**Background**

Chemistry and quality laboratories weigh reagents and samples into beakers and flasks all day, often on a crowded bench. They need an analytical balance with its own draft shield. Any trained user should be able to level it, load it from either hand and trust the reading without fetching test weights.

**Goals**

- Weigh up to 500 g, reading to 0.1 mg.
- Take vessels up to 70 mm across and 160 mm tall, loaded from left, right or above through openings at least 100 mm wide. Opening takes less than 3 N.
- 200 g moved 20 mm off centre changes the reading by 0.5 mg at most.
- Adjust its own sensitivity at a key press.
- A 20 N press on the middle of the pan does no harm.
- Keys work through gloves at under 5 N.

**Constraints**

- Bench space when shut: 240 mm wide, 380 mm deep, 380 mm high. Other instruments stand close on both sides, so the width also holds when open. The depth may then grow to 500 mm.
- Mass: 6 kg at most, as one person moves it.
- Levelling takes up 4 mm at any foot.
- Room at 5 to 35 °C. Surfaces that a spill reaches are wiped with water or 70% ethanol. Static charge has to drain away.
- Power comes from a 12 V plug-in supply with a 5.5 x 2.1 mm plug, 5 W at most. Data leaves by a nine-pin serial plug with screws 25 mm apart and a hood of 16 x 33 mm.
- Volume: 3,000 a year.
- This is a premium instrument. Stability comes before cost, but pieces must suit series production.
- The maker has a general machine shop, sheet-metal work, and assembly and adjustment rooms. Regular suppliers cover castings, forgings, mouldings, rubber, extrusions, glass, springs, stampings, printed parts, coatings and electronics.

# The design

**Five million steps**

500 g in steps of 0.1 mg is five million steps, and one step is a force of 1 µN. A strain-gauge cell is sound to perhaps a hundred thousand, so I balance the load with a coil in a magnet's field and measure the current. I design for 5 N on the pan. The other cases are a load off centre, a hand on the pan, a sideways knock, and 30 K of temperature range.

**Where the cell goes**

The cell's cover is 216 mm long and the chamber 176 mm. One behind the other they need 392 mm, over the 380 allowed before any display is added. Turned crosswise behind the chamber, the cell would fit, but the pan would hang over 100 mm from its guide. That puts 5 x 100 / 47 = 11 N into the guide arms at every full load. Under the chamber, the pan stands 20 mm from the line of pull, which gives 2.1 N. The cell goes underneath, with keys and display on a slope in front.

**Lever, coil and magnet**

The coil has a section of 1.7 x 6 mm and a mean diameter of 29.3 mm. I plan 600 turns of 0.11 mm wire, about 55 m and 100 ohms. With an estimated 0.35 T in the gap it gives 19 N/A. Holding 5 N directly would take 0.26 A and nearly 7 W, more than the whole supply.

A lever with arms of 8 and 80 mm brings this down to 0.5 N and 26 mA, under 0.1 W. It hangs on two upright beryllium copper flexures, 0.1 mm thick, which its load keeps in tension. A strip of the same thickness couples it to the carrier under the pan. The long arm with its coil would outweigh pan and carrier, so two brass counterweights in front of the pivot bring the lever close to balance.

An optical sensor watches a slit 120 mm from the pivot, where the carrier's motion is magnified 15 times. The magnet is samarium cobalt, because it drifts least with temperature among the strong magnets. A thermistor in its pot lets the processor correct the rest.

**Keeping the carrier straight**

Two guide arms, 47 mm apart and 94 mm between hinges, make a parallelogram. A monolithic cell eroded from one block would save assembly, but at even four hours each it needs 12,000 machine hours a year. I build the guide from laser-cut arms and six 0.2 mm flexures, and trim it.

If the arms are out of parallel by d, 200 g moved 20 mm reads wrong by 200 x 20 x d / (94 x 47). One micrometre costs 0.9 mg. The upper rear flexures therefore sit on an aluminium bar whose ends are drawn down by differential screws, M5 x 0.5 against M4 x 0.7. A turn moves the bar's end 0.2 mm; a degree moves the flexure about 0.23 µm, or 0.2 mg. A plain M4 screw would give 0.7 mg a degree, too coarse for the target.

**Presses, pulls and knocks**

The lever has 1 mm of play at a stop 109 mm from its pivot, so the carrier moves only 0.07 mm each way. A steel guard stands 0.2 mm clear of the carrier and catches pulls and side blows.

The pan stem is held up by a preloaded spring. At 8.5 N it yields, and after 2.5 mm and 10.3 N the pan's support lands on the chamber floor. That press adds 10.3 / (3 x 0.1) = 34 MPa in the coupling's neck.

**A weight it lifts itself**

A stainless ring of about 200 g surrounds the stem. A gear motor turns a cam, a fork sinks, and the ring drops 2 mm onto a seat on the carrier. Four leaf springs hold the parked ring against its fork with 0.6 N each. Ring and springs press with 4.4 N at 80 mm from the fork's pivot, so the cam, at 25 mm, carries 14 N. I give it a 12 mm journal in the bracket and spare the motor's bearing.

**Opening within its own width**

A hinged side door 168 mm long would sweep over the neighbouring instruments. Three doors slide rearward instead. They are 3 mm float glass; acrylic would scratch and hold charge. Four aluminium posts carry a moulded guide frame and a top frame. The side doors open 121.5 mm and the top one about 123 mm.

The pan is 80 mm across, for vessels of 70. Pan and draft ring lift out; the ring, 124 mm across, must be turned on edge to pass a door. A raised collar round the stem keeps spills out of the cell. A spring pin ties the steel floor to the main board, and the pan's support is of static-dissipative polycarbonate. The model has no earth terminal, so the 12 V supply must have an earthed negative pole.

**A housing that hangs on the bed**

If the feet stood in the plastic shell, its creep would tilt the cell. All four screw into a 6 mm aluminium bed, which carries the chassis and grows with it. The ABS shell hangs under the bed on four bushes. Over 30 K it outgrows the bed by about 98 x 67e-6 x 30 = 0.2 mm at each bush, and the holes leave 0.25 mm all round.

**Processes at 3,000 a year**

- Shells and frames are injection moulded in ABS. Thermoformed shells would lack the bosses and the 3.6 mm door grooves. The rear openings are notches in the seam, so they need no slides.
- Chassis and lever are die-cast in A380 and milled only where something is clamped. Milling the chassis from solid would start from a block of 0.87 litres.
- Bed, arms, guard and brackets are laser cut, and bent where needed. Posts are extruded. Stem, weights, pot and screws with special threads are turned.
- Flexures are blanked from hard strip, with a waist where they bend.

**Bought parts and order of assembly**

Display, switches, gear motor, bubble level, optical sensor, sockets, PTFE bushes and standard screws are bought.

1. Magnet, lever with coil, guide arms, carrier and weight drive are built up on the bench.
2. The chassis takes magnet, sensor, lever, trim bar, carrier, guard, arms and then the coupling. The weight's seat, drive and weight follow.
3. The cell goes onto the bed, is covered, and is set in the lower shell. Feet, sockets and main board follow.
4. The upper shell, with display, keypad and posts, closes the housing.
5. Floor, pan, ring, fixed panes, guide frame, top door and top frame go in from above. The side doors slide in from the rear.

**Check against the brief**

- 500 g at 0.1 mg: to be tested. The field and the current are estimates.
- Vessels: met for 160 mm. There is 208 mm over the pan, and 186 mm between draft ring and frame at the sides.
- Openings: met, 121.5 mm at the narrowest against 100.
- Door force: to be tested. I expect 1.3 N at the sides and 1.8 N for the top door when it overhangs.
- Off-centre load: missed at 5 and 35 °C if trimmed at 20. The 6061 carrier outgrows the A380 chassis by 42 x 1.8e-6 x 15 = 1.1 µm, or 1 mg. It must be cast in A380 too, which isn't in the model yet, and then tested. The trim needs its screws set within about two degrees.
- Self-adjustment: to be tested. One 200 g weight checks 40% of the range, and the rest relies on linearity.
- 20 N on the pan: to be tested. The floor takes what exceeds 10.3 N. A press on the rim is harsher, because it also bends the stem.
- Keys: to be tested, about 4 N expected.
- Size shut: met, 210 x 340 x 339 mm within 240 x 380 x 380, and about 345 mm high with the feet out.
- Size open: met, the width stays 210 mm and the depth becomes 429 mm of 500. The doors then stand up to 89 mm out at the rear.
- Mass: met, 5.2 kg of 6.
- Levelling: met for 4 mm, with 5 mm at the front wheels with full thread in the bed, and more at the rear feet.
- Temperature range and static: to be tested.
- Cleaning: missed. The bubble level's acrylic vial crazes in ethanol and must become glass, which isn't in the model yet. The other surfaces are to be tested.
- Power: 4 W budgeted, to be tested.
- Plugs: met. The data opening is 36 mm high and at least 17 mm wide for the hood of 33 x 16, its screws are 25 mm apart, and the power socket is 5.5 x 2.1.
- Cost: not costed.

Two more weak spots remain. Three heights, each within 0.02 mm, set the guide arms' spacing. If all err the same way, the trim runs out by about 0.01 to 0.02 mm and that cell needs another bar. The pan's cone, 6.4 degrees a side, may also cling after a heavy load. Its slope of 0.11 is less than polycarbonate's friction on steel, so a blunter cone has to be drawn.

design.py (build123d, millimetres) builds the pieces and their assembly, and ends with product, the parts list, where each made piece names the folder of its shop programs. Its other words: bodies: what moves as one, the first standing still; joins: how the copies of a body hold; joints: a tree, each at 0 in the pose drawn; stops: copies that meet at the end of a range; loops: pins that close a linkage; followers: pushed along until they touch; springs: their two ends; cables: drawn only; order: each copy with the way it comes from, and how far; show: about six seconds of the product at work; flexes: a piece that bends as the hinge; bends: pressed aside as the other moves; in_place: wound, tied or threaded where it sits; carries: the load of its use; yearly: how many are made in a year; spec: the ratings, loads, sizes and flows of such a product; tolerances: datums, sizes and fits that matter, by piece. Part 1 of 3:

FILE: design.py
from functools import cache
from math import prod, radians, tan

from build123d import *


DRAFT, WALL, BLEND = 1, 3, 2
SHUT_OFF, RIB_ROOT = 4, 0.5  # the draft where a mould's halves shut on each other; the radius at the foot of a rib
BOTTOM = (Align.CENTER, Align.CENTER, Align.MIN)
FLIP, FACE_FRONT, FACE_REAR, FACE_LEFT, FACE_RIGHT = Rot(0, 180, 0), Rot(90, 0, 0), Rot(-90, 0, 0), Rot(0, -90, 0), Rot(0, 90, 0)


def pairs(*points):
    return [(side * x, *rest) for x, *rest in points for side in (-1, 1)]


# Housing. An outline: front y, rear y, half width at the front and rear corners, bows (front, side, rear), corner radii (front, rear).
SEAM_OUTLINE = (-170, 170, 98, 99, (16, 6.5, 8), (36, 24))
PLINTH_OUTLINE = (-85, 157, 92, 90, (0, 2, 5), (5, 14))
TONGUE_OUTLINE = (-159, -70, 53, 72, (3, 0, 0), (6, 6))
DECK_OUTLINE = (-58, 158, 88.5, 88.5, (1.5, 0, 4.5), (8, 8))
KEYPAD_OUTLINE = (-92, -2.5, 82, 87.5, (11, 2.5, -2.5), (32, 2))
SEAM = [(200, 52.5), (0, 54), (-200, 25)]  # side lines as (y, z)
STEP = [(175, 19.5), (100, 27), (0, 30.5), (-90, 26), (-175, 14)]
SHOULDER = [(175, 76.5), (100, 79.5), (0, 76.5), (-100, 65), (-135, 56.5), (-175, 43)]
UPPER_LEAN, LOWER_LEAN = (9.5, 7, 4), (6, 7.5, 9)  # front, side, rear
BASE_Z, DECK_Z, CEILING_Z, LIP = 11, 90, 86.5, 2
INSIDE_Z = BASE_Z + WALL
PANEL = Pos(0, -68, 78) * Rot(16, 0, 0)
TOWERS = pairs((76, 94, 75.5), (76, -4, 75.5)) + [(0, -147, 40)]  # screws between the shells
WHEELS, WHEEL_D, WHEEL_T, WHEEL_RIBS, LOCK_T, NUT_T, STUD_Z = pairs((64, -117)), 51, 5.5, 20, 4, 3, 5.2
REAR_FEET, FOOT_D, FOOT_NECK, FOOT_STUD, LOCK_NECK = pairs((81, 113)), 10, 7, 12, 12  # necks and stud
SOCKET_X, SOCKET_Z, SOCKET_Y, SOCKET_T, SOCKET_FOOT_Z, SOCKET_TOP = 69, 51, 152, 1.5, 27, 71
SOCKET_OPENINGS = [(-SOCKET_X, 19, 18), (SOCKET_X, 20, 36)]  # x, width at the seam, height; a D-sub hood is 16 x 33
SOCKET_HALF, POCKET_HALF, POCKET_WALL = 80, 12, 2
SOCKET_SCREWS, SOCKET_GAP, DSUB_PITCH, DSUB_CUT = pairs((63, 135)), 55, 25, (11, 18.8)
LEVEL_AT, LEVEL_D, LEVEL_H, COLLAR_D, REAR_BOSS = (63, -25), 15, 7, 21, (0, 143)
EARTH_AT = (-62, -24)

# Keypad and display, on the sloping panel
FILM_T, KEY, KEY_RISE, KEY_PITCH, KEY_Y, KEY_GAP, KEY_TRAVEL = 0.3, 15, 0.5, 27, -69, 0.15, 0.25
KEYS = [(k * KEY_PITCH, KEY_Y) for k in range(-2, 3)]
WINDOW, WINDOW_Y, WINDOW_T, WINDOW_LAP = (136, 39), -31, 1, 2.5
LCD, SWITCH_H = (146, 47, 5), 9.5
DISPLAY_Z = KEY_RISE - FILM_T - KEY_GAP - SWITCH_H  # the board's top face
DISPLAY_BOARD, DISPLAY_Y, BOARD_T = (166, 71), -41, 1.6
DISPLAY_SCREWS, PILOT_D, PILOT_DEPTH = pairs((78.5, -12), (68, -65), (KEY_PITCH / 2, KEY_Y)), 1.8, 5.4
SPACER_T, SPACER_SQUEEZE = 2.5, 0.5  # rubber spacers hold the board against its screw heads, which set the keys' gap by 0.4 each way
BOSS_Z = DISPLAY_Z + SPACER_T - SPACER_SQUEEZE
MAIN_BOARD, MAIN_Y, MAIN_Z = (112, 68), -104, 24
MAIN_SCREWS = pairs((51, -29), (51, 29))
PLUGS = {"power": (-40, 28), "earth": (-31, 28), "drive": (-20, 28), "thermistor": (4, 28), "coil": (13, 28), "sensor": (24, 28), "data": (38, 28), "display": (-18, -26)}
PLUG_PITCH = dict.fromkeys(PLUGS, 2) | {"power": 2.5, "data": 2.5}  # JST PH; the leads of the rear sockets have XH plugs, which fit nowhere else
RIBBON_AT, BUZZER_AT = (-18, -22), (-32, -19)

# Draft shield
GLASS, GLASS_PLAY, KNOB_HOLE = 3, 0.3, 6
EDGE_PLAY, HEAD_ROOM = 0.7, 0.75  # beside and over the glass: its ground edges, the sawn posts and two mouldings stray 0.1 + 0.3 + 0.3 at most
GROOVE = GLASS + 2 * GLASS_PLAY
DOOR_X, DOOR_Y, TRACK_Z, TRACK_NOTCH = 83, (-41.5, 127), 85, (-27, 89)
PANES = {"front": (-50.5, 149), "rear": (123, 143)}  # y, width
FRONT_POST, FRONT_PORT, FRONT_PIN = (72, 87, -54, -38), (79.5, -46.5), (76.2, -41.8)  # x and y, from and to
REAR_POST, REAR_PORT, REAR_PIN = (69, 80.5, 112, 127), (75.5, 117.5), (76.5, 123.5)
PINS, POST_PIN_D, POST_PIN_H, PORT_HOLE = pairs(FRONT_PIN, REAR_PIN), 2.6, 3, 4.1  # moulded pins keep each post square
DOOR_SLOT, LEAD_IN = (4.2, 9), 0.7  # where a door runs into the front post
PORTS, PORT_Z, PORT_DEPTH = pairs(FRONT_PORT, REAR_PORT), 81.5, 12
POST_TOP, FRAME_TOP, FRAME_WALL = 306, 323, 2.5
FRAME_OUTLINE = (-59.5, 139, 91.5, 91.5, (1.5, 0, 3), (9, 7))
FRAME_OPENING = (-40, 114, 73, 67.5, (0, 0, 0), (5, 5))
GUIDE_OUTLINE = (-54.5, 132, 87, 87, (0, 0, 0), (7, 4))
GUIDE_OPENING = (-39, 111.5, 72.5, 72.5, (0, 0, 0), (6, 6))
FRAME_SCREWS = pairs((DOOR_X, -20), (DOOR_X, 98))
GROOVE_TOP, HUMP_TOP, PAD_TOP, RAIL_Y = 310.5, 312.5, 314.5, 136.5
GLIDE, GLIDE_Y = (3, 40, 0.25), 75  # PTFE tape in the roof of each door groove, where a door that overhangs its track bears
LID_Z, LID_W, LID_Y = 317, 153, (-44, 130)
KNOB_D, KNOB_TIP, KNOB_H, DISC_T, DISC_SINK = 18, 14, 16, 3, 1.8
KNOB_Y, KNOB_Z, LID_KNOB_Y = -22, 159, -26
DOOR_TRAVEL = REAR_POST[2] - KNOB_D / 2 - KNOB_Y
LID_TRAVEL = GUIDE_OPENING[1] - KNOB_D / 2 - LID_KNOB_Y
FLOOR_T, FLOOR_HALF, FLOOR_PLAY, NECK_D = 1, 77.8, 0.5, 16
FLOOR_Z, NECK_TOP = DECK_Z - FLOOR_T, DECK_Z + 4
PAN_Y, PAN_D, PAN_Z, PAN_T, PAN_H, PAN_R = 22, 80, 106, 0.6, 6, 1.8
RING_D, RING_T, RING_H = 124, 3, 30
SUPPORT_D, GATE_FLAT = PAN_D - 2 * PAN_T - 0.6, 1.2  # the gate lies on a flat of the pan support's rim, clear of the pan
PIP_D, PIP_H, PIP_R = 4, 2, 54  # three pips in the floor centre the ring
PIPS = [tuple(place.position + (0, PAN_Y))[:2] for place in PolarLocations(PIP_R, 3, 90)]
SCOOP_AT, SCOOP_D, SCOOP_DEPTH, FINGER_D = (69.5, 66), 22, 8, 16  # a finger lifts the floor here

# Weighing cell
PLATE_Z, PLATE_TOP, SEAT_PAD_Z, STOCK = 24, 28.5, 29, 0.5
LOW_Z, HIGH_Z, ARM_T = 18, 65, 3  # clamp faces of the two guide arms
HINGE_BAND = 0.02  # plus or minus, on each height between these faces
FLEX_T, PIVOT_T, FLEX_W, FLEX_PITCH, FLEX_END, WASHER_T = 0.2, 0.1, 8, 12, 4.5, 0.5
FRONT_HINGE_Y, REAR_HINGE_Y, ARM_X = 40, 134, 30
TRIM, TRIM_GAP, TRIM_SEAT_X, TRIM_ROOT_X, ADJUSTER_X = (95, 8, 5), 4, 6, 12, 43
TRIM_RISE = 0.05  # straight, the trim bar stands this much high, so that the guide arms come parallel with its ends drawn down
NOSE_Y, PIVOT_Y, COIL_Y, PIVOT_X, PIVOT_Z, LINK_Z = 2, 10, 90, 26, 49, 28  # the lever's arms are 8 and 80
LEVER_Z, LEVER_T, BEAM_W, VANE_Y, VANE_Z, VANE_T, SLIT_Z = 52, 6, 8, 130, 48, 0.3, 37
LEVER_MID, LEVER_TOP, COIL_SEAT_Z = LEVER_Z + LEVER_T / 2, LEVER_Z + LEVER_T, LEVER_Z + 1.5
STOP_Y, STOP_GAP, SWING = 119, 1, 0.5  # the swing in degrees each way
STOP_D, STOP_PLAY = 6, 0.2  # sideways the lever meets its stop long before the coil, with 0.5, meets the magnet
# The counterweights leave the coil about 35 g to carry when the pan is empty, and bring the lever's centre of mass to the pivot's height.
POISE_X, POISE_Z, POISE_D, POISE_L, POISE_THROW = 14.6, 47.7, 18, 22, 0.4
POT_D, POT_BORE, POT_H, POT_FLOOR, POT_SCREW_X = 40, 32.2, 19.5, 7, 9
PROBE_HOLE, PROBE_L, PROBE_Z = 3.2, 9, 3.3  # the thermistor, in the floor of the pot
MAGNET_D, MAGNET_H, MAGNET_BORE, SHOE_D, SHOE_H = 24, 7, 4.6, 25, 6
DOWEL_D, DOWEL_L = 4, 20  # one dowel centres pole shoe and pot on the chassis
FORMER_BORE, FORMER_TOP, COIL_BORE, COIL_D, COIL_H, COIL_SCREW_Y = 26, 3.7, 27.6, 31, 6, 7
LEAD_AT = (10.2, -10.2)  # the coil's leads rise through the former here, clear of the gap
POT_TOP = SEAT_PAD_Z + POT_H
SENSOR_X, SENSOR_PITCH = (BEAM_W + VANE_T) / 2, 19
CARRIER_W, CARRIER_Y, LUG = 15, (12, 38), 8
FLATS_W, FLATS_H = 14, 10  # two flats on the carrier's head, between the guard's jaws
GUARD, GUARD_Y, GUARD_Z, GUARD_GAP, NOTCH_DEPTH = (76, 20, 2), 14, 59.5, 0.2, 2
GUARD_SCREWS = pairs((33, PIVOT_Y + 4.5))
STEM_D, STEM_PLAY, STEM_Z, BORE_D, SPRING_Z, SHOULDER_Z, CLIP_T = 5, 0.04, 18.5, 8.5, 30, 51, 0.6
GUIDE_THREAD, SLEEVE_D, SLEEVE_TOP, STEM_ROOM = 16, 10, 83, 5.6
BUSH_D, BUSH_L = 7, 5  # two PTFE bushes, 65 over all: pressed at the pan's rim, the stem still gives at about 10 N
SPRING_D, SPRING_WIRE, SPRING_L = 7, 0.7, SHOULDER_Z - CLIP_T - SPRING_Z
CONE, OVERLOAD = ((96, STEM_D - STEM_PLAY), (103, 3.4)), 2.5  # (z, diameter) at the cone's ends
MOUNTS, COVER_SCREWS = pairs((39.5, 100)) + [(0, -44)], pairs((55.3, -45), (55.3, 115))
BED_T, BED_SCREWS, LIMITER_D = 6, pairs((76, -55), (76, 70)), 6
BED_Z = INSIDE_Z + BED_T
COVER_HALF, COVER_FOOT_X, COVER_Y, COVER_TOP, COVER_T = 49.5, 59, (-68, 148), 85.3, 0.8
COVER_SLANT, COVER_GAP, CABLE_NOTCH = 14, 0.3, (6, 40)  # the notch's width and top

# Internal adjustment
WEIGHT_D, WEIGHT_BORE, WEIGHT_T, WEIGHT_Z, WEIGHT_DROP = 64.5, 19, 8.5, 72, 2  # 200 g
RETAINER_W, RETAINER_T, RETAINER_R, RETAINER_RISE, RETAINER_X = 8, 0.25, 1.5, 1.5, (-4, 4, 20, 24)  # ends and knees, from the screw
RETAINER_Z, RETAINER_PRELOAD = WEIGHT_Z + WEIGHT_T + RETAINER_RISE, 0.8
COLUMN_D, COLUMN_H, COLUMN_X, COLUMN_Y = 5, 50, 27.5, 22.7  # four columns cage the weight, 0.9 clear of it
COLUMNS = pairs((COLUMN_X, PAN_Y - COLUMN_Y), (COLUMN_X, PAN_Y + COLUMN_Y))
DRIVE_T, BRACKET_HALF, BRACKET_Y, BRACKET_SCREWS = 2, 16.5, (-65, -24), [(0, -58), (0, -30)]
FORK_HALF, FORK_AT, PIN_D, PIN_HOLE = 14, (-58, 63.5), 3, 3.05  # the fork's pivot as (y, z)
CAM_Y, CAM_D, CAM_T, CAM_X, THROW = -33, 10, 7, -12.8, 0.8
HUB_D, NOSE_R, JOURNAL_D, JOURNAL_PLAY = 6, 4.1, 12, 0.15
CAM_Z = WEIGHT_Z - DRIVE_T - CAM_D / 2 - THROW
MOTOR_PITCH, TRIP_PITCH, TRIP_SLOT, TRIP_TRAVEL = 9, 6.5, (3.4, 2.2), 0.6
TRIP_Z = CAM_Z - NOSE_R - 5.6  # the cam's nose presses the switch when the weight is parked


def outline(sizes, front=0, side=None, rear=None):
    """A plan outline of four bowed sides with round corners, drawn in by so much at front, side and rear."""
    side, rear = (front if v is None else v for v in (side, rear))
    y0, y1, x0, x1, bows, radii = sizes
    a, b = (x0 - side, y0 + front + bows[0]), (x1 - side, y1 - rear - bows[2])
    corners = [(-a[0], a[1]), a, b, (-b[0], b[1])]
    with BuildSketch() as plan:
        with BuildLine():
            for p, q, bow in zip(corners, corners[1:] + corners[:1], (*bows, bows[1])):
                SagittaArc(p, q, -bow) if bow else Line(p, q)
        make_face()
        fillet(plan.vertices().sort_by(Axis.Y)[:2], max(radii[0] - side, 0.8))
        fillet(plan.vertices().sort_by(Axis.Y)[-2:], max(radii[1] - side, 0.8))
    return plan.face()


def side_line(points, rise=0):
    points = [(0, y, z + rise) for y, z in points]
    return Edge.make_three_point_arc(*points) if len(points) == 3 else Edge.make_spline(points)


def height(points, y):
    return sum(z * prod((y - v) / (u - v) for v, _ in points if v != u) for u, z in points)


def between(low, high):
    """What lies between two side lines, across the whole width."""
    rim = Wire([low, Edge.make_line(low @ 1, high @ 1), high, Edge.make_line(high @ 0, low @ 0)])
    return Solid.extrude(Face(rim).moved(Pos(-150, 0, 0)), (300, 0, 0))


def belt(far, lean, slab, inset=0):
    """The part of the slab inside the bellied wall that leans in from the seam to the side line far."""
    rings = []
    for t in (-0.25, 0.45, 1.15):
        def lifted(p):
            return Vector(p.X, p.Y, (1 - t) * height(SEAM, p.Y) + t * height(far, p.Y))

        sides = []
        for edge in outline(SEAM_OUTLINE, *(inset + v * (0.45 * t + 0.55 * t * t) for v in lean)).outer_wire().order_edges():
            ways = [(lifted(edge @ k + (edge % k) / 100) - lifted(edge @ k)) * 25 * edge.length for k in (0, 1)]
            sides.append(Edge.make_spline([lifted(edge @ (k / 4)) for k in range(5)], ways, parameters=list(range(5)), scale=False))
        rings.append(Wire(sides))
    return min(slab.split(Shell.make_loft(rings), Keep.ALL), key=lambda piece: piece.bounding_box().size.X)


def block(x0, x1, y0, y1, z0, z1, angle=DRAFT):
    """A box that narrows from z0 to z1; a negative angle widens it."""
    d = 2 * abs(z1 - z0) * tan(radians(angle))
    ends = [Wire.make_rect(abs(x1 - x0) - less, abs(y1 - y0) - less).moved(Pos((x0 + x1) / 2, (y0 + y1) / 2, z)) for z, less in ((z0, 0), (z1, d))]
    return Solid.make_loft(ends, ruled=True)


def peg(at, d, z0, z1, angle=DRAFT):
    """A round boss or core pin that narrows from z0 to z1; a negative angle widens it."""
    h, plane = abs(z1 - z0), Plane((*at, z0), z_dir=(0, 0, z1 - z0))
    return Solid.make_cone(d / 2, d / 2 - h * tan(radians(angle)), h, plane) if angle else Solid.make_cylinder(d / 2, h, plane)


def tapered(sizes, z0, z1, inset0, inset1):
    return Solid.make_loft([outline(sizes, *inset).outer_wire().moved(Pos(0, 0, z)) for z, inset in ((z0, inset0), (z1, inset1))], ruled=True)


def softened(solid, end, radius):
    """The solid with the rim of its lowest (0) or highest (-1) face rounded."""
    return solid.fillet(radius, solid.faces().sort_by(Axis.Z)[end].edges())


@cache
def upper_body(wall=0):
    """The upper shell as a solid; with a wall, the room inside it."""
    pad, edge = (KEYPAD_OUTLINE[0], 14, *KEYPAD_OUTLINE[2:4], (*KEYPAD_OUTLINE[4][:2], 0), KEYPAD_OUTLINE[5]), 1.4 - wall / 5
    deck = tapered(DECK_OUTLINE, 60, DECK_Z - wall * (DECK_Z - CEILING_Z) / WALL, (wall - 21, wall - 4.5, wall - 3), (wall / 2, wall, wall))
    panel = tapered(pad, -16, -wall, (wall - 4.8, wall - 7.5, 0), (wall - 1.5, wall - 1.5, 0))
    with BuildPart() as body:
        add(belt(SHOULDER, UPPER_LEAN, between(side_line(SEAM, -1 if wall else 0), side_line(SHOULDER, -wall)), wall))
        fillet(body.faces().filter_by(GeomType.EXTRUSION).edges(), wall / 2 or BLEND)
        for rise in (softened(deck, -1, edge), PANEL * softened(panel, -1, edge)):
            add(rise)
            if not wall:
                fillet(body.edges(Select.NEW), BLEND)
    return body.part


@cache
def lower_body(wall=0):
    """The lower shell as a solid; with a wall, the room inside it."""
    floor = BASE_Z + wall
    plinth = [tapered(PLINTH_OUTLINE, floor, 36, (wall + 1,), (wall,)), tapered(TONGUE_OUTLINE, floor, 31, (wall + 0.8,), (wall,))]
    with BuildPart() as body:
        add(belt(STEP, LOWER_LEAN, between(side_line(STEP, wall), side_line(SEAM, LIP + 1 if wall else 0)), wall))
        fillet(body.faces().filter_by(GeomType.EXTRUSION).edges(), wall / 2 or BLEND)
        add([softened(part, 0, BLEND - wall / 3) for part in plinth + [peg(at, 56 - 2 * wall, floor, 32, -2) for at in WHEELS]])
        if not wall:
            fillet(body.edges(Select.NEW).filter_by(lambda edge: edge.bounding_box().min.Z > INSIDE_Z), WALL / 2)  # under the step
    return body.part


def seam_band(low, high, inset, lean):
    return belt(SHOULDER, (lean,) * 3, between(side_line(SEAM, low), side_line(SEAM, high)), inset)


def socket_notches(way):
    """The rear openings, as notches in the rim of the upper (1) or the lower (-1) shell. The mould shuts on their sides, so these lean"""
    mouth, flare = height(SEAM, SEAM_OUTLINE[1]) - 5 * way, 5 * tan(radians(SHUT_OFF))
    notches = [block(x - w / 2 - flare, x + w / 2 + flare, SOCKET_Y - 2.5, 180, mouth, SOCKET_Z + way * h / 2, SHUT_OFF) for x, w, h in SOCKET_OPENINGS]
    return [n.fillet(1.5, n.faces().sort_by(Axis.Z)[-(way > 0)].edges().filter_by(Axis.Y)) for n in notches]


def socket_pockets(root, tip):
    """Walls that shut each rear opening off from the inside; the socket plate lies against them."""
    half, inner = POCKET_HALF + POCKET_WALL, POCKET_HALF - 0.4
    return [block(x - half, x + half, SOCKET_Y, 175, root, tip, 0.5) - block(x - inner, x + inner, SOCKET_Y + POCKET_WALL + 0.4, 176, root, tip, -0.5) for x, *_ in SOCKET_OPENINGS]


def floor_outline(play=0, short=GLASS / 2 + 1):
    """It ends so far short of the panes' middles; its recess in the deck runs on into their grooves."""
    half, (front, _), (rear, _) = FLOOR_HALF + play, *PANES.values()
    y0, y1, gap = front + short, rear - short, 0.9 - play
    x0, x1, y2, y3 = FRONT_POST[0] - gap, REAR_POST[0] - gap, FRONT_POST[3] + gap, REAR_POST[2] - gap
    side = [(x0, y0), (x0, y2), (half, y2), (half, y3), (x1, y3), (x1, y1)]
    with BuildSketch() as plan:
        Polygon(*side, *[(-x, y) for x, y in side[::-1]], align=None)
        fillet(plan.vertices(), 1.5)
    return plan.face()


def upright(face, depth):
    """A pocket in the sloping panel, with its walls along the mould's pull."""
    return Solid.extrude(PANEL * Pos(0, 0, -depth) * face, (0, 0, depth + 1))


@cache
def upper_recesses():
    """All that is sunk into the upper shell from above."""
    pane = Face(Wire.make_rect(WINDOW[0] + 2 * WINDOW_LAP + 1, WINDOW[1] + 2 * WINDOW_LAP + 1).moved(Pos(0, WINDOW_Y)))
    cuts = [upright(outline(KEYPAD_OUTLINE, -0.3), FILM_T), upright(pane, FILM_T + WINDOW_T)]
    cuts += [Solid.extrude(floor_outline(FLOOR_PLAY, 0).moved(Pos(0, 0, FLOOR_Z)), (0, 0, 2)) - peg((0, PAN_Y), NECK_D, FLOOR_Z - 1, DECK_Z + 4)]
    cuts += [block(-w / 2 - EDGE_PLAY, w / 2 + EDGE_PLAY, y - GROOVE / 2, y + GROOVE / 2, FLOOR_Z, DECK_Z + 1, 0) for y, w in PANES.values()]
    for side in (-1, 1):
        cuts += [block(side * DOOR_X - GROOVE / 2, side * DOOR_X + GROOVE / 2, DOOR_Y[0], 170, TRACK_Z, DECK_Z + 1, -DRAFT)]
        notch = [(TRACK_NOTCH[0] - 1, DECK_Z + 1), (TRACK_NOTCH[0] + 4.5, TRACK_Z + 0.5), (TRACK_NOTCH[1] - 4.5, TRACK_Z + 0.5), (TRACK_NOTCH[1] + 1, DECK_Z + 1)]
        cuts += [Solid.extrude(Face(Wire.make_polygon([(side * DOOR_X, y, z) for y, z in notch])), (side * 10, 0, 0))]
    cuts += [peg(LEVEL_AT, LEVEL_D + 0.2, FLOOR_Z - LEVEL_H, DECK_Z, -DRAFT), softened(peg(SCOOP_AT, SCOOP_D, DECK_Z + 0.5, FLOOR_Z - SCOOP_DEPTH, 5), 0, 3)]
    cuts += [peg(at, PORT_HOLE, PORT_Z - 0.5, DECK_Z + 1, -0.5) for at in PORTS]
    return cuts


def stem_hole():
    """Through the neck, which rises under the pan and dips into the cell's cover."""
    return peg((0, PAN_Y), NECK_D - 4.6, COVER_TOP - 3, NECK_TOP)


def upper_moulding():
    with BuildPart() as room:
        add(upper_body(WALL))
        add([block(s * (DOOR_X - 4.5), s * 95, DOOR_Y[0] - 3, 165, DECK_Z, TRACK_Z - 2.5) for s in (-1, 1)], mode=Mode.SUBTRACT)
        fillet(room.edges(Select.NEW), 0.7)
        add(socket_pockets(DECK_Z, SOCKET_Z), mode=Mode.SUBTRACT)
        add([seam_band(-1, LIP + 0.2, 1.5, 4), peg(REAR_BOSS, 15, CEILING_Z - 1, DECK_Z, 20)])
        add([peg(at, 9, DECK_Z, PORT_Z) for at in PORTS] + [peg(LEVEL_AT, LEVEL_D + 5.5, DECK_Z, FLOOR_Z - LEVEL_H - 2.5)], mode=Mode.SUBTRACT)
        add([peg(SCOOP_AT, SCOOP_D + 4.4, DECK_Z, FLOOR_Z - SCOOP_DEPTH - 2.5, 5), peg((0, PAN_Y), NECK_D, DECK_Z, COVER_TOP - COVER_T - 0.5)], mode=Mode.SUBTRACT)
        add([peg((x, y), 7.8, z + 16, z) - peg((x, y), 2.85, z, z + 11.5, 0.5) for x, y, z in TOWERS], mode=Mode.SUBTRACT)
        for x, in pairs((SOCKET_X - POCKET_HALF - POCKET_WALL / 2,)):  # forked ribs take the top edge of the socket plate
            slot = block(x - 2, x + 2, SOCKET_Y - SOCKET_T - 0.2, SOCKET_Y + 0.15, SOCKET_TOP + 0.8, SOCKET_TOP - 5, -0.5)
            add(block(x - 1.1, x + 1.1, SOCKET_Y - 6, SOCKET_Y + 1, DECK_Z, SOCKET_TOP - 4, 0.5) - slot, mode=Mode.SUBTRACT)
        for at in DISPLAY_SCREWS:
            middle = (PANEL * Pos(*at, BOSS_Z + 2)).position
            add(peg((middle.X, middle.Y), 6.4, middle.Z + 9, middle.Z - 6).split(Plane(PANEL).offset(BOSS_Z)), mode=Mode.SUBTRACT)
    with BuildPart() as shell:
        add([upper_body(), peg((0, PAN_Y), NECK_D, FLOOR_Z - 1, NECK_TOP), peg(REAR_BOSS, 22, DECK_Z - 0.5, DECK_Z + 3, 35)])
        add([peg(at, POST_PIN_D - 0.1, DECK_Z - 0.5, DECK_Z + POST_PIN_H) for at in PINS])
        add(room.part, mode=Mode.SUBTRACT)
        add(upper_recesses() + socket_notches(1) + [stem_hole()], mode=Mode.SUBTRACT)
        add([peg(REAR_BOSS, 14, DECK_Z + 3, DECK_Z + 2.6), peg(EARTH_AT, 3.1, CEILING_Z - 1, FLOOR_Z, 0)], mode=Mode.SUBTRACT)
        add(upright(Face(Wire.make_rect(*WINDOW).moved(Pos(0, WINDOW_Y))), WALL + 0.5), mode=Mode.SUBTRACT)
        add([upright(Face(Wire.make_circle(6).moved(Pos(at))), WALL + 0.5) for at in KEYS], mode=Mode.SUBTRACT)
    return shell.part


def make_upper_shell():
    pilot = turned((0, -1), (PILOT_D / 2, -1), (PILOT_D / 2, PILOT_DEPTH), (0, PILOT_DEPTH + 0.3 * PILOT_D))  # drilled square to the panel
    return upper_moulding() - [PANEL * Pos(*at, BOSS_Z) * pilot for at in DISPLAY_SCREWS]


def lower_recesses():
    """All that is sunk into the lower shell from below."""
    return [peg((x, y), 8 + (z - BASE_Z) / 28, BASE_Z - 1, z - 2.5) for x, y, z in TOWERS]


def make_lower_shell():
    posts = [(at, 2.4, SOCKET_FOOT_Z) for at in SOCKET_SCREWS] + [((x, y + MAIN_Y), PILOT_D, MAIN_Z) for x, y in MAIN_SCREWS]
    with BuildPart() as shell:
        add([lower_body(), seam_band(0, LIP, 1.7, 4)])
        add(lower_body(WALL) - socket_pockets(BASE_Z, SOCKET_TOP), mode=Mode.SUBTRACT)
        add([peg((x, y), 12.5 + (z - BASE_Z) / 28, INSIDE_Z - 1, z) for x, y, z in TOWERS])
        fillet(shell.edges(Select.NEW), RIB_ROOT)
        add([peg(at, 2 * d + 2, INSIDE_Z - 1, z) for at, d, z in posts])
        add(lower_recesses() + socket_notches(-1), mode=Mode.SUBTRACT)
        add([peg((x, y), 3.9, z - 3, z, 0) for x, y, z in TOWERS], mode=Mode.SUBTRACT)
        holes = ((BED_SCREWS, LIMITER_D + 0.5), (MOUNTS, 9.5), (WHEELS, LOCK_NECK + 1.5), (REAR_FEET, FOOT_NECK + 1.2))
        add([peg(at, d, BASE_Z, INSIDE_Z, 0) for places, d in holes for at in places], mode=Mode.SUBTRACT)
        with Locations((BUZZER_AT[0], BUZZER_AT[1] + MAIN_Y, BASE_Z)):  # sound holes
            with GridLocations(4.5, 4.5, 2, 2):
                Cylinder(1.25, WALL, align=BOTTOM, mode=Mode.SUBTRACT)
        add([peg(at, d, z, INSIDE_Z, 0.5) for at, d, z in posts], mode=Mode.SUBTRACT)
    return shell.part


def ribbed_rim(z0, z1):
    """A wheel's rim with its grip ribs, open from z0 toward z1."""
    with BuildPart() as rim:
        add(peg((0, 0), WHEEL_D, z0, z1))
        with PolarLocations(WHEEL_D / 2, WHEEL_RIBS):
            add(peg((0, 0), 2, z0, z1))
        add(peg((0, 0), WHEEL_D - 5, z1, z0 + (2.5 if z1 > z0 else -2.5)), mode=Mode.SUBTRACT)
    return rim.part


def make_levelling_wheel():
    with BuildPart() as wheel:
        add([ribbed_rim(WHEEL_T, 0.5), peg((0, 0), 17, WHEEL_T, 0), peg((0, 0), 15, WHEEL_T, WHEEL_T + 1, 10)])
        add(Pos(0, 0, STUD_Z) * FLIP * make_hex_bolt(6, 20), mode=Mode.SUBTRACT)
    return wheel.part


def make_lock_wheel():
    """It is moulded over its nut, and its neck reaches through the shell to the bed."""
    top = LOCK_T + WALL
    with BuildPart() as wheel:
        add([ribbed_rim(0, LOCK_T - 0.5), peg((0, 0), 16, 0, LOCK_T - 0.5), peg((0, 0), LOCK_NECK, NUT_T, top)])
        add([hexagon(10, NUT_T), peg((0, 0), 6.6, NUT_T, top, -DRAFT)], mode=Mode.SUBTRACT)
    return wheel.part


def turned(*points):
    """A piece of revolution about Z from the (radius, z) corners of its section."""
    with BuildPart() as piece:
        with BuildSketch(Plane.XZ):
            Polygon(*points, align=None)
        revolve(axis=Axis.Z)
    return piece.part


def make_rear_foot():
    """With the two wheels it levels the balance, and screws out until all four feet stand."""
    r, neck, top = FOOT_D / 2, FOOT_NECK / 2, INSIDE_Z + FOOT_STUD  # M5
    stud = [(1.9, INSIDE_Z), (1.9, INSIDE_Z + 1.5), (2.5, INSIDE_Z + 1.5), (2.5, top - 0.5), (2, top), (0, top)]
    return turned((0, 0), (r - 0.8, 0), (r, 0.8), (r, BASE_Z - 0.5), (neck, BASE_Z - 0.5), (neck, INSIDE_Z), *stud)


def folded(thickness, length, *corners, radius=None):
    """Sheet along Y, bent at an inner radius of one thickness unless given; the corners (x, z) are on its middle line."""
    with BuildPart() as sheet:
        with BuildSketch(Plane.XZ):
            with BuildLine() as line:
                FilletPolyline(*corners, radius=(radius or thickness) + thickness / 2)
            trace(line.edges(), line_width=thickness)
        extrude(amount=length / 2, both=True)
    return sheet.part.clean()


def make_socket_plate():
    half, mid = SOCKET_HALF, SOCKET_T / 2
    with BuildPart() as plate:
        add(Rot(0, 0, 90) * folded(SOCKET_T, 2 * half, (SOCKET_SCREWS[0][1] - 5, SOCKET_FOOT_Z + mid), (SOCKET_Y - mid, SOCKET_FOOT_Z + mid), (SOCKET_Y - mid, SOCKET_TOP)))
        with BuildSketch(Plane.XZ.offset(-SOCKET_Y)):
            with Locations((0, SOCKET_FOOT_Z)):
                RectangleRounded(2 * SOCKET_GAP, 24, 2)
        extrude(amount=25, mode=Mode.SUBTRACT)
        with BuildSketch(Plane.XZ.offset(-SOCKET_Y)):
            with Locations((-SOCKET_X, SOCKET_Z)):
                Circle(4.1)  # DC socket 5.5 x 2.1, bush M8
            with Locations((SOCKET_X, SOCKET_Z)):
                RectangleRounded(*DSUB_CUT, 2)  # D-sub, nine pins
                with GridLocations(0, DSUB_PITCH, 1, 2):
                    Circle(1.6)
        extrude(amount=SOCKET_T, mode=Mode.SUBTRACT)
        add([peg(at, 3.4, SOCKET_FOOT_Z, SOCKET_FOOT_Z + SOCKET_T, 0) for at in SOCKET_SCREWS], mode=Mode.SUBTRACT)
    return plate.part


def embossed_keys(z):
    """The five raised keys on the film's face (z = 0), or their hollows in its back."""
    side = KEY + 1 + z
    return [Pos(*at, z) * extrude(RectangleRounded(side, side, 2), KEY_RISE, taper=55) for at in KEYS]


def make_keypad():
    keys, hollows = embossed_keys(0), embossed_keys(-FILM_T)
    with BuildPart() as film:
        extrude(outline(KEYPAD_OUTLINE), FILM_T, dir=(0, 0, -1))
        add(keys)
        add(hollows, mode=Mode.SUBTRACT)
        with BuildSketch():
            with Locations((0, WINDOW_Y)):
                RectangleRounded(*WINDOW, 1.5)
        extrude(amount=-FILM_T, mode=Mode.SUBTRACT)
    return film.part


def plate(size, thickness, radius, holes=(), d=3.2):
    with BuildPart() as piece:
        with BuildSketch():
            RectangleRounded(*size, radius)
            if holes:
                with Locations(*holes):
                    Circle(d / 2, mode=Mode.SUBTRACT)
        extrude(amount=thickness)
    return piece.part


def make_window():
    return plate([v + 2 * WINDOW_LAP for v in WINDOW], WINDOW_T, 1.5)


def make_display_board():
    return plate(DISPLAY_BOARD, BOARD_T, 3, [(x, y - DISPLAY_Y) for x, y in DISPLAY_SCREWS], 2.5)


def make_main_board():
    return plate(MAIN_BOARD, BOARD_T, 3, MAIN_SCREWS, 2.5)


def post(sizes, port, pin, radii, grooves):
    """An extruded post, tapped M4 at both ends; radii from the front inner corner round by the front outer one."""
    x0, x1, y0, y1 = sizes
    length = POST_TOP - DECK_Z
    with BuildPart() as piece:
        with BuildSketch() as profile:
            corners = [(x0, y0), (x1, y0), (x1, y1), (x0, y1)]
            Polygon(*corners, align=None)
            for corner, radius in zip(corners, radii):
                fillet(profile.vertices().sort_by_distance((*corner, 0))[0], radius)
            add(grooves, mode=Mode.SUBTRACT)
            for at, d in ((port, 3.3), (pin, POST_PIN_D)):
                with Locations(at):
                    Circle(d / 2, mode=Mode.SUBTRACT)
        extrude(amount=length / 2, both=True)
        add([peg(port, 4, s * length / 2, s * (length / 2 - PORT_DEPTH), 0) for s in (-1, 1)], mode=Mode.SUBTRACT)
    return piece.part


def pane_groove(x, name):
    return Pos(x, PANES[name][0]) * RectangleRounded(7.6, GROOVE, 0.4)


def make_front_post():
    (w, depth), y = DOOR_SLOT, FRONT_POST[3]
    mouth = [(w / 2 + LEAD_IN, 1), (w / 2 + LEAD_IN, 0), (w / 2, -2 * LEAD_IN), (w / 2, -depth / 2, 0.4)]
    return post(FRONT_POST, FRONT_PORT, FRONT_PIN, (0.5, 7, 0.5, 2.5), [pane_groove(FRONT_POST[0], "front"), Pos(DOOR_X, y) * rounded(mirrored(mouth[::-1]))])


def make_rear_post():
    return post(REAR_POST, REAR_PORT, REAR_PIN, (3, 1, 1, 0.8), [pane_groove(REAR_POST[0], "rear")])


def frame_body(wall=0):
    rows = [(POST_TOP - bool(wall), wall), (POST_TOP + 8.5, wall + 1.2), (FRAME_TOP - wall, 5 + wall / 2)]
    return Solid.make_loft([outline(FRAME_OUTLINE, inset).outer_wire().moved(Pos(0, 0, z)) for z, inset in rows])


def frame_notches():
    """Where the three doors leave the top frame at the rear."""
    notches = [block(-LID_W / 2 - 1.7, LID_W / 2 + 1.7, 128, 145, POST_TOP - 1, FRAME_TOP - FRAME_WALL, 3)]
    return notches + [block(s * DOOR_X - 2.3, s * DOOR_X + 2.3, 128, 145, POST_TOP - 1, GROOVE_TOP + 0.3, 3) for s in (-1, 1)]


def make_top_frame():
    under, inner, rib = FRAME_TOP - FRAME_WALL, LID_W / 2 + EDGE_PLAY, 1.7
    with BuildPart() as room:  # with the guides and the stop of the top door
        add(frame_body(FRAME_WALL))
        guides = rounded(mirrored([(inner, LID_Y[0]), (inner, 126), (inner + rib, 126), (inner + rib, LID_Y[0] - rib, rib)]))
        extrude(guides.moved(Pos(0, 0, under + 0.5)), under - LID_Z, dir=(0, 0, -1), taper=0.5, mode=Mode.SUBTRACT)
        fillet(room.edges(Select.NEW), RIB_ROOT)
        fillet(room.faces().sort_by(Axis.Z)[-1].outer_wire().edges(), 1.2)
    with BuildPart() as frame:
        add(frame_body())
        fillet(frame.faces().sort_by(Axis.Z)[-1].edges(), 1.5)
        add(room.part, mode=Mode.SUBTRACT)
        add([peg(at, 5.6, under + 0.2, PAD_TOP) for at in FRAME_SCREWS])
        add([peg(at, 1.8, PAD_TOP, under, 0.5) for at in FRAME_SCREWS] + frame_notches(), mode=Mode.SUBTRACT)
        add(tapered(FRAME_OPENING, under - 1, FRAME_TOP, (0.1,), (0,)), mode=Mode.SUBTRACT)
        fillet(frame.faces().sort_by(Axis.Z)[-1].inner_wires()[0].edges(), 1)
    return frame.part


def guide_grooves():
    """All that is sunk into the guide frame from below."""
    cuts = [block(s * DOOR_X - GROOVE / 2, s * DOOR_X + GROOVE / 2, DOOR_Y[0] - 0.5, 140, GROOVE_TOP, POST_TOP - 1, -SHUT_OFF) for s in (-1, 1)]
    cuts += [block(-w / 2 - EDGE_PLAY, w / 2 + EDGE_PLAY, y - GROOVE / 2, y + GROOVE / 2, GROOVE_TOP, POST_TOP - 1, -DRAFT) for y, w in PANES.values()]
    return cuts + [peg(at, 4.6, HUMP_TOP, POST_TOP - 1, -DRAFT) for at in FRAME_SCREWS] + [peg(at, PORT_HOLE, HUMP_TOP, POST_TOP - 1, -0.5) for at in PORTS]


def make_guide_frame():
    hump, rail, top = GROOVE / 2 + 2.3, LID_W / 2 - 1, POST_TOP + FRAME_WALL
    with BuildPart() as frame:
        add([tapered(GUIDE_OPENING, POST_TOP, LID_Z, (-2.3,), (-2.1,)), block(-rail - 1, rail + 1, RAIL_Y - 2.2, RAIL_Y + 1, POST_TOP, LID_Z)])
        add([block(s * DOOR_X - hump, s * DOOR_X + hump, DOOR_Y[0] - 2.5, RAIL_Y, POST_TOP, HUMP_TOP) for s in (-1, 1)])
        add([block(-w / 2 - 2.7, w / 2 + 2.7, y - hump, y + hump, POST_TOP, HUMP_TOP) for y, w in PANES.values()])
        add([peg(at, 8.6, POST_TOP, HUMP_TOP) for at in PORTS])
        add(tapered(FRAME_OUTLINE, POST_TOP, top, (-5,), (-5,)))  # the floor, trimmed to the outline once the roots on it are round
        fillet(frame.edges(Select.NEW).filter_by_position(Axis.Z, top - 0.1, top + 0.1), 1)
        add([peg(at, 8.8, top, PAD_TOP) for at in FRAME_SCREWS])
        add(tapered(GUIDE_OUTLINE, POST_TOP, LID_Z, (0,), (0.2,)) + block(-rail, rail, GUIDE_OUTLINE[1] - 1, RAIL_Y, POST_TOP, LID_Z), mode=Mode.INTERSECT)
        add([peg(at, POST_PIN_D - 0.1, POST_TOP, POST_TOP - POST_PIN_H) for at in PINS])
        add(guide_grooves() + [tapered(GUIDE_OPENING, POST_TOP, LID_Z, (0.15,), (0,))], mode=Mode.SUBTRACT)
        add([peg(at, 2.4, HUMP_TOP, PAD_TOP, 0) for at in FRAME_SCREWS], mode=Mode.SUBTRACT)
    return frame.part


PANE_H, DOOR_H = GROOVE_TOP - HEAD_ROOM - FLOOR_Z, GROOVE_TOP - GLIDE[2] - HEAD_ROOM - TRACK_Z
GLASSES = {  # size, and the knob's hole from the middle
    "front": ((PANES["front"][1], PANE_H), []),
    "rear": ((PANES["rear"][1], PANE_H), []),
    "door": ((DOOR_Y[1] - DOOR_Y[0], DOOR_H), [(KNOB_Y - sum(DOOR_Y) / 2, KNOB_Z - TRACK_Z - DOOR_H / 2)]),
    "lid": ((LID_W, LID_Y[1] - LID_Y[0]), [(0, LID_KNOB_Y - sum(LID_Y) / 2)]),
}
GLASS_R = 1


def glass(name):
    return plate(GLASSES[name][0], GLASS, GLASS_R, GLASSES[name][1], KNOB_HOLE)


def make_front_pane():
    return glass("front")


def make_rear_pane():
    return glass("rear")


def make_side_door():
    return glass("door")


def make_top_door():
    return glass("lid")


def make_knob():
    with BuildPart() as knob:
        with BuildSketch(Plane.XZ):
            with BuildLine():
                SagittaArc((KNOB_TIP / 2, KNOB_H), (KNOB_D / 2, 0), 0.35)
                Polyline((KNOB_D / 2, 0), (0, 0), (0, KNOB_H), (KNOB_TIP / 2, KNOB_H))
            make_face()
        revolve(axis=Axis.Z)
        fillet(knob.faces().sort_by(Axis.Z)[-1].edges(), 1)
        add(peg((0, 0), KNOB_D - 3.6, 0, KNOB_H - 2.2, 7) - peg((0, 0), 5.6, KNOB_H, 0), mode=Mode.SUBTRACT)
        add(peg((0, 0), 1.85, 0, 10, 0.5), mode=Mode.SUBTRACT)
    return knob.part


def make_knob_disc():
    """Clamps the glass from each side; its spigot keeps the screw off the hole's edge."""
    r, spigot = KNOB_D / 2, KNOB_HOLE / 2 - 0.2
    return turned((1.2, -1.3), (spigot - 0.1, -1.3), (spigot, 0), (r, 0), (r - 0.05, DISC_T - 0.5), (r - 0.5, DISC_T), (2.3, DISC_T), (2.25, DISC_T - DISC_SINK), (1.2, DISC_T - DISC_SINK))


def floor_blank():
    with BuildSketch() as blank:
        add(floor_outline())
        for at, d in (((0, PAN_Y), NECK_D + 2 * FLOOR_PLAY), (LEVEL_AT, COLLAR_D + 2 * FLOOR_PLAY), ((FLOOR_HALF, SCOOP_AT[1]), FINGER_D)):
            with Locations(at):
                Circle(d / 2, mode=Mode.SUBTRACT)
    return blank.face()


def pips(z):
    """The embossed pips on the floor's top face, or their hollows in its underside."""
    return [peg(at, PIP_D + 2 * PIP_H - 0.8 * (FLOOR_T - z), z, z + PIP_H, 45) for at in PIPS]


def make_chamber_floor():
    with BuildPart() as floor:
        extrude(floor_blank(), FLOOR_T, dir=(0, 0, 1))
        add(pips(FLOOR_T))
        add(pips(0), mode=Mode.SUBTRACT)
    return floor.part


def make_draft_ring():
    a, b, c = RING_D / 2 - RING_T, RING_D / 2, 0.3
    return turned((a, 0), (b, 0), (b, RING_H - c), (b - c, RING_H), (a + c, RING_H), (a, RING_H - c))


def cup(d, top, radius):
    with BuildPart() as piece:
        add(peg((0, 0), d, -PAN_H, top, 0))
        fillet(piece.faces().sort_by(Axis.Z)[-1].edges(), radius)
    return piece.part


def make_pan():
    with BuildPart() as pan:
        add(cup(PAN_D, 0, PAN_R + PAN_T))
        add(cup(PAN_D - 2 * PAN_T, -PAN_T, PAN_R), mode=Mode.SUBTRACT)
    return pan.part


def make_pan_support():
    top, (z0, d0), (z1, d1) = PAN_Z - PAN_T, *CONE
    with BuildPart() as support:
        add(peg((0, 0), SUPPORT_D, top - 2.2, top))
        chamfer(support.faces().sort_by(Axis.Z)[-1].edges(), 1.1)
        add([peg((0, 0), 24, top - 1, DECK_Z + OVERLOAD) - peg((0, 0), 20.4, DECK_Z + OVERLOAD, top - 1), peg((0, 0), 8.6, top - 1, z0 + 1)])
        with PolarLocations(0, 6):
            add(block(11, PAN_D / 2 - 4, -0.7, 0.7, top - 1, top - 5.5))
        fillet(support.edges().filter_by_position(Axis.Z, top - 2.3, top - 2.1).filter_by(lambda edge: edge.is_interior), 1)
        add(block(SUPPORT_D / 2 - GATE_FLAT, PAN_D, -20, 20, top - 2.2, top, -DRAFT), mode=Mode.SUBTRACT)
        add(turned((0, z0), (d0 / 2, z0), (d1 / 2, z1), (d1 / 2 - 0.05, z1 + 0.6), (0, z1 + 0.6)), mode=Mode.SUBTRACT)
    return support.part


# The weighing cell and the adjustment drive
HALF_PITCH = FLEX_PITCH / 2
TRIM_Y, TRIM_Z, TRIM_TOP = REAR_HINGE_Y + HALF_PITCH, HIGH_Z - TRIM[2], HIGH_Z + TRIM_RISE
PILLARS, TRIM_SEATS, ADJUSTERS = (pairs((x, TRIM_Y)) for x in (ARM_X, TRIM_SEAT_X, ADJUSTER_X))
SENSOR_SCREWS = [(SENSOR_X + s * SENSOR_PITCH / 2, VANE_Y) for s in (-1, 1)]
POT_SCREWS = pairs((POT_SCREW_X, COIL_Y))
STOP_Z, COLUMN_Z = LEVER_Z - STOP_GAP, RETAINER_Z - COLUMN_H
CAST_DRAFT, CHASSIS_HALF, GATE_Y = 1.5, 48.5, 75
HANG_Z, EAR_Z, HINGE_L = PIVOT_Z + HALF_PITCH, PIVOT_Z - HALF_PITCH, 4  # a pivot flexure hangs from its upper screw, and is free for 4
DOWEL_Z = POT_TOP - SHOE_H / 2 - DOWEL_L


def mirrored(half):
    return half + [(-x, *rest) for x, *rest in half[::-1]]


def under_gallows():
    """The room under the two arms from which the lever hangs; it is cored through the plate."""
    return [block(s * (PIVOT_X - 6.5), s * (PIVOT_X + 11.5), PIVOT_Y - 3.5, PIVOT_Y + 12, PLATE_Z, PIVOT_Z + HINGE_L / 2, 3) for s in (-1, 1)]

def chassis_casting(stock=STOCK):
    """The die casting, with stock on the faces that are milled."""
    rear = TRIM_Y - 4.3, TRIM_Y + 4.3
    with BuildPart() as casting:
        with BuildSketch(Plane.XY.offset(PLATE_Z)):
            add(rounded(mirrored([(19, -66, 4), (19, -20, 4), (CHASSIS_HALF, -2, 4), (CHASSIS_HALF, TRIM_Y + 6.5, 2)])))
        extrude(amount=PLATE_TOP - PLATE_Z, taper=3)
        with BuildSketch(Plane.XY.offset(PLATE_Z)):
            with Locations((0, 15)):
                RectangleRounded(CARRIER_W + 6, 52, 3)
        extrude(amount=PLATE_TOP - PLATE_Z, taper=-5, mode=Mode.SUBTRACT)
        add([block(-TRIM_ROOT_X - 0.6, TRIM_ROOT_X + 0.6, *rear, PLATE_Z, TRIM_Z + stock), block(-ADJUSTER_X, ADJUSTER_X, TRIM_Y - 2.5, TRIM_Y + 2.5, PLATE_Z, 52, CAST_DRAFT)])
        for s in (-1, 1):
            add(block(s * (ADJUSTER_X - 4.3), s * (ADJUSTER_X + 4.3), *rear, PLATE_Z, TRIM_Z - TRIM_GAP))
            add([block(s * (ARM_X - 5.5), s * (ARM_X + 5.5), *rear, PLATE_Z, LOW_Z - stock, 3), block(s * 42.6, s * 46.2, PIVOT_Y + 4, TRIM_Y, PLATE_Z, 38, 2)])
            add(block(s * (PIVOT_X - 5), s * 47.3, PIVOT_Y - 1.2, PIVOT_Y + 8.8, PLATE_Z, GUARD_Z + stock))
        add(block(-5.7, 5.7, STOP_Y - 4.2, STOP_Y + 4.2, PLATE_Z, STOP_Z + stock, CAST_DRAFT))
        add([peg((0, COIL_Y), POT_D + 1, PLATE_Z, SEAT_PAD_Z + stock, 5), block(SENSOR_X - 14, SENSOR_X + 14, VANE_Y - 4, VANE_Y + 4, PLATE_Z, SEAT_PAD_Z + stock, 5)])
        add([peg(at, 8.5, PLATE_Z, COLUMN_Z + stock, 3) for at in COLUMNS] + [peg(at, 9, PLATE_Z, BED_Z - stock, 5) for at in MOUNTS])
        top = casting.faces().filter_by(Plane.XY).filter_by_position(Axis.Z, PLATE_TOP - 0.1, PLATE_TOP + 0.1)[0]
        fillet(top.inner_wires().sort_by(SortBy.LENGTH)[-1].edges(), 0.8)  # the roots of the ribs and pillars
        add(under_gallows(), mode=Mode.SUBTRACT)
    return casting.part


# Holes of the chassis: the mouth, the thread (0: plain), the drill and its depth; a positive depth goes up.
CHASSIS_HOLES = (
    [((*at, TRIM_Z), 3, 2.5, -10) for at in TRIM_SEATS] + [((*at, TRIM_Z - TRIM_GAP), 4, 3.3, -12) for at in ADJUSTERS] + [((0, STOP_Y, STOP_Z), 3, 2.5, -11)]
    + [((*at, GUARD_Z), 3, 2.5, PIVOT_Z + HINGE_L / 2 - GUARD_Z) for at in GUARD_SCREWS]
    + [((*at, COLUMN_Z), 3, 2.5, PLATE_Z - COLUMN_Z) for at in COLUMNS] + [((*at, SEAT_PAD_Z), 3, 2.5, PLATE_Z - SEAT_PAD_Z) for at in SENSOR_SCREWS]
    + [((*at, PLATE_TOP), 3, 2.5, PLATE_Z - PLATE_TOP) for at in BRACKET_SCREWS]
    + [((*at, SEAT_PAD_Z), 0, 3.4, PLATE_Z - SEAT_PAD_Z) for at in POT_SCREWS] + [((0, COIL_Y, SEAT_PAD_Z), 0, DOWEL_D + 0.05, PLATE_Z - SEAT_PAD_Z)]
    + [((*at, LOW_Z), 3, 2.5, 10) for at in PILLARS] + [((*at, BED_Z), 4, 3.3, PLATE_TOP - BED_Z) for at in MOUNTS]
)
RUN_OUT = 2.5  # of a blind hole, beyond its thread


def tapped(at, way, d, depth, blind=True):
    """A tapped hole from its mouth: the thread at its major diameter, then the core hole and the drill's point."""
    core = {1.6: 1.25, 2: 1.6, 3: 2.5, 4: 3.3}[d] / 2
    ends = [(d / 2, depth - RUN_OUT), (core, depth - RUN_OUT), (core, depth), (0, depth + 0.6 * core)] if blind else [(d / 2, depth), (0, depth)]
    return Plane(at, z_dir=way).location * turned((0, 0), (d / 2, 0), *ends)


def make_chassis():
    with BuildPart() as chassis:
        add(chassis_casting(0))
        add(block(-CHASSIS_HALF, CHASSIS_HALF, PIVOT_Y - 3, PIVOT_Y, PIVOT_Z, HIGH_Z, 0), mode=Mode.SUBTRACT)
        for at, thread, drill, depth in CHASSIS_HOLES:
            hole = tapped(at, (0, 0, depth), thread, abs(depth), abs(depth) >= 10) if thread else peg(at[:2], drill, at[2], at[2] + depth, 0)
            add(hole, mode=Mode.SUBTRACT)
        add([tapped((x, PIVOT_Y, HANG_Z), (0, 1, 0), 3, 9, False) for x, in pairs((PIVOT_X,))], mode=Mode.SUBTRACT)
    return chassis.part


def make_trim_bar():
    """It carries the upper flexures. The adjusters draw its ends down by 0.03 to 0.25, so its own spring takes up their play:
    this sets the two guide arms parallel, so that a load reads the same all over the pan. It is drawn straight"""
    with BuildPart() as bar:
        Box(*TRIM[:2], TRIM_TOP - TRIM_Z, align=BOTTOM)
        with BuildSketch():
            for places, d in ((TRIM_SEATS, 3.4), (PILLARS, 3), (ADJUSTERS, 5)):  # clear for M3, tapped M3 and M5 x 0.5
                with Locations(*[(x, 0) for x, _ in places]):
                    Circle(d / 2)
        extrude(amount=TRIM_TOP - TRIM_Z, mode=Mode.SUBTRACT)
    return bar.part


ADJUSTER_STEPS, CAPSTAN, TOMMY_D = (-16, -7.5, 3), (7, 5), 2  # from the bar's top face: the tip, and where M5 begins and ends


def make_adjuster():
    """A differential screw, M5 x 0.5 in the trim bar and M4 in the chassis: a turn draws the bar down 0.2, and a degree moves the flexure 0.2 micron."""
    (tip, step, end), (d, h) = ADJUSTER_STEPS, CAPSTAN
    m4 = [(1.5, tip), (2, tip + 0.5), (2, step - 1.5), (1.5, step - 1.5), (1.5, step)]
    m5 = [(2, step), (2.5, step + 0.5), (2.5, end - 1.5), (1.9, end - 1.5), (1.9, end)]
    with BuildPart() as screw:
        add(turned((0, tip), *m4, *m5, (d / 2, end), (d / 2, end + h), (0, end + h)))
        with Locations(Pos(0, 0, end + h / 2) * FACE_RIGHT):
            Cylinder(TOMMY_D / 2, d, mode=Mode.SUBTRACT)
    return screw.part


def carrier_profile(stock=0):
    """The blank's outline in (y, z), with stock on the three clamp faces."""
    (y0, y1), low, high = CARRIER_Y, LOW_Z - stock, HIGH_Z + stock
    return [(NOSE_Y - stock, low), (y1, low), (y1, LOW_Z + LUG), (y1 - LUG, LOW_Z + LUG, 2), (y1 - LUG, HIGH_Z - LUG, 2), (y1, HIGH_Z - LUG), (y1, high), (y0, high), (y0, LOW_Z + LUG, 2), (NOSE_Y - stock, LOW_Z + LUG)]


def rounded(corners):
    """A face from corners (x, y), or (x, y, radius) where they are round."""
    with BuildSketch() as plan:
        Polygon(*[c[:2] for c in corners], align=None)
        for x, y, radius in (c for c in corners if len(c) > 2):
            fillet(plan.vertices().sort_by_distance((x, y, 0))[0], radius)
    return plan.face()


def bed_outline():
    """It is cut away round the towers and posts of the shell, and under the carrier and the lower guide arm."""
    front = [(30, -95, 8), (50, -127, 4), (76, -127, 6), (76, -107, 5), (61, -98, 3), (61, -78, 2), (84, -78, 4)]
    side = [(84, -14, 3), (66, -14, 3), (66, 6, 3), (84, 6, 3), (84, 84, 3), (66, 84, 3), (66, 104, 3), (86, 104, 3), (86, 124, 5), (58, 124, 3), (58, 149, 5)]
    with BuildSketch() as plan:
        add(rounded(mirrored(front + side)))
        add(rounded(mirrored([(11, -4, 3), (11, 42, 5), (37.5, 120, 5), (37.5, 145, 1)])), mode=Mode.SUBTRACT)
        for places, d in ((MOUNTS, 4.6), ([(x, y + MAIN_Y) for x, y in MAIN_SCREWS[2:]], 7.5)):
            with Locations(*places):
                Circle(d / 2, mode=Mode.SUBTRACT)
    return plan.face()


BED_THREADS = [(at, d) for places, d in ((COVER_SCREWS, 3), (BED_SCREWS, 4), (REAR_FEET, 5), (WHEELS, 6)) for at in places]


def make_bed():
    """The four feet screw into it. It is aluminium, to grow with the chassis; the housing hangs on it, free to slide."""
    with BuildPart() as bed:
        extrude(bed_outline(), BED_T, dir=(0, 0, 1))
        add([peg(at, d, 0, BED_T, 0) for at, d in BED_THREADS], mode=Mode.SUBTRACT)
    return bed.part


NOTCH_Z = GUARD_Z - GUARD_GAP, GUARD_Z + GUARD[2] + GUARD_GAP
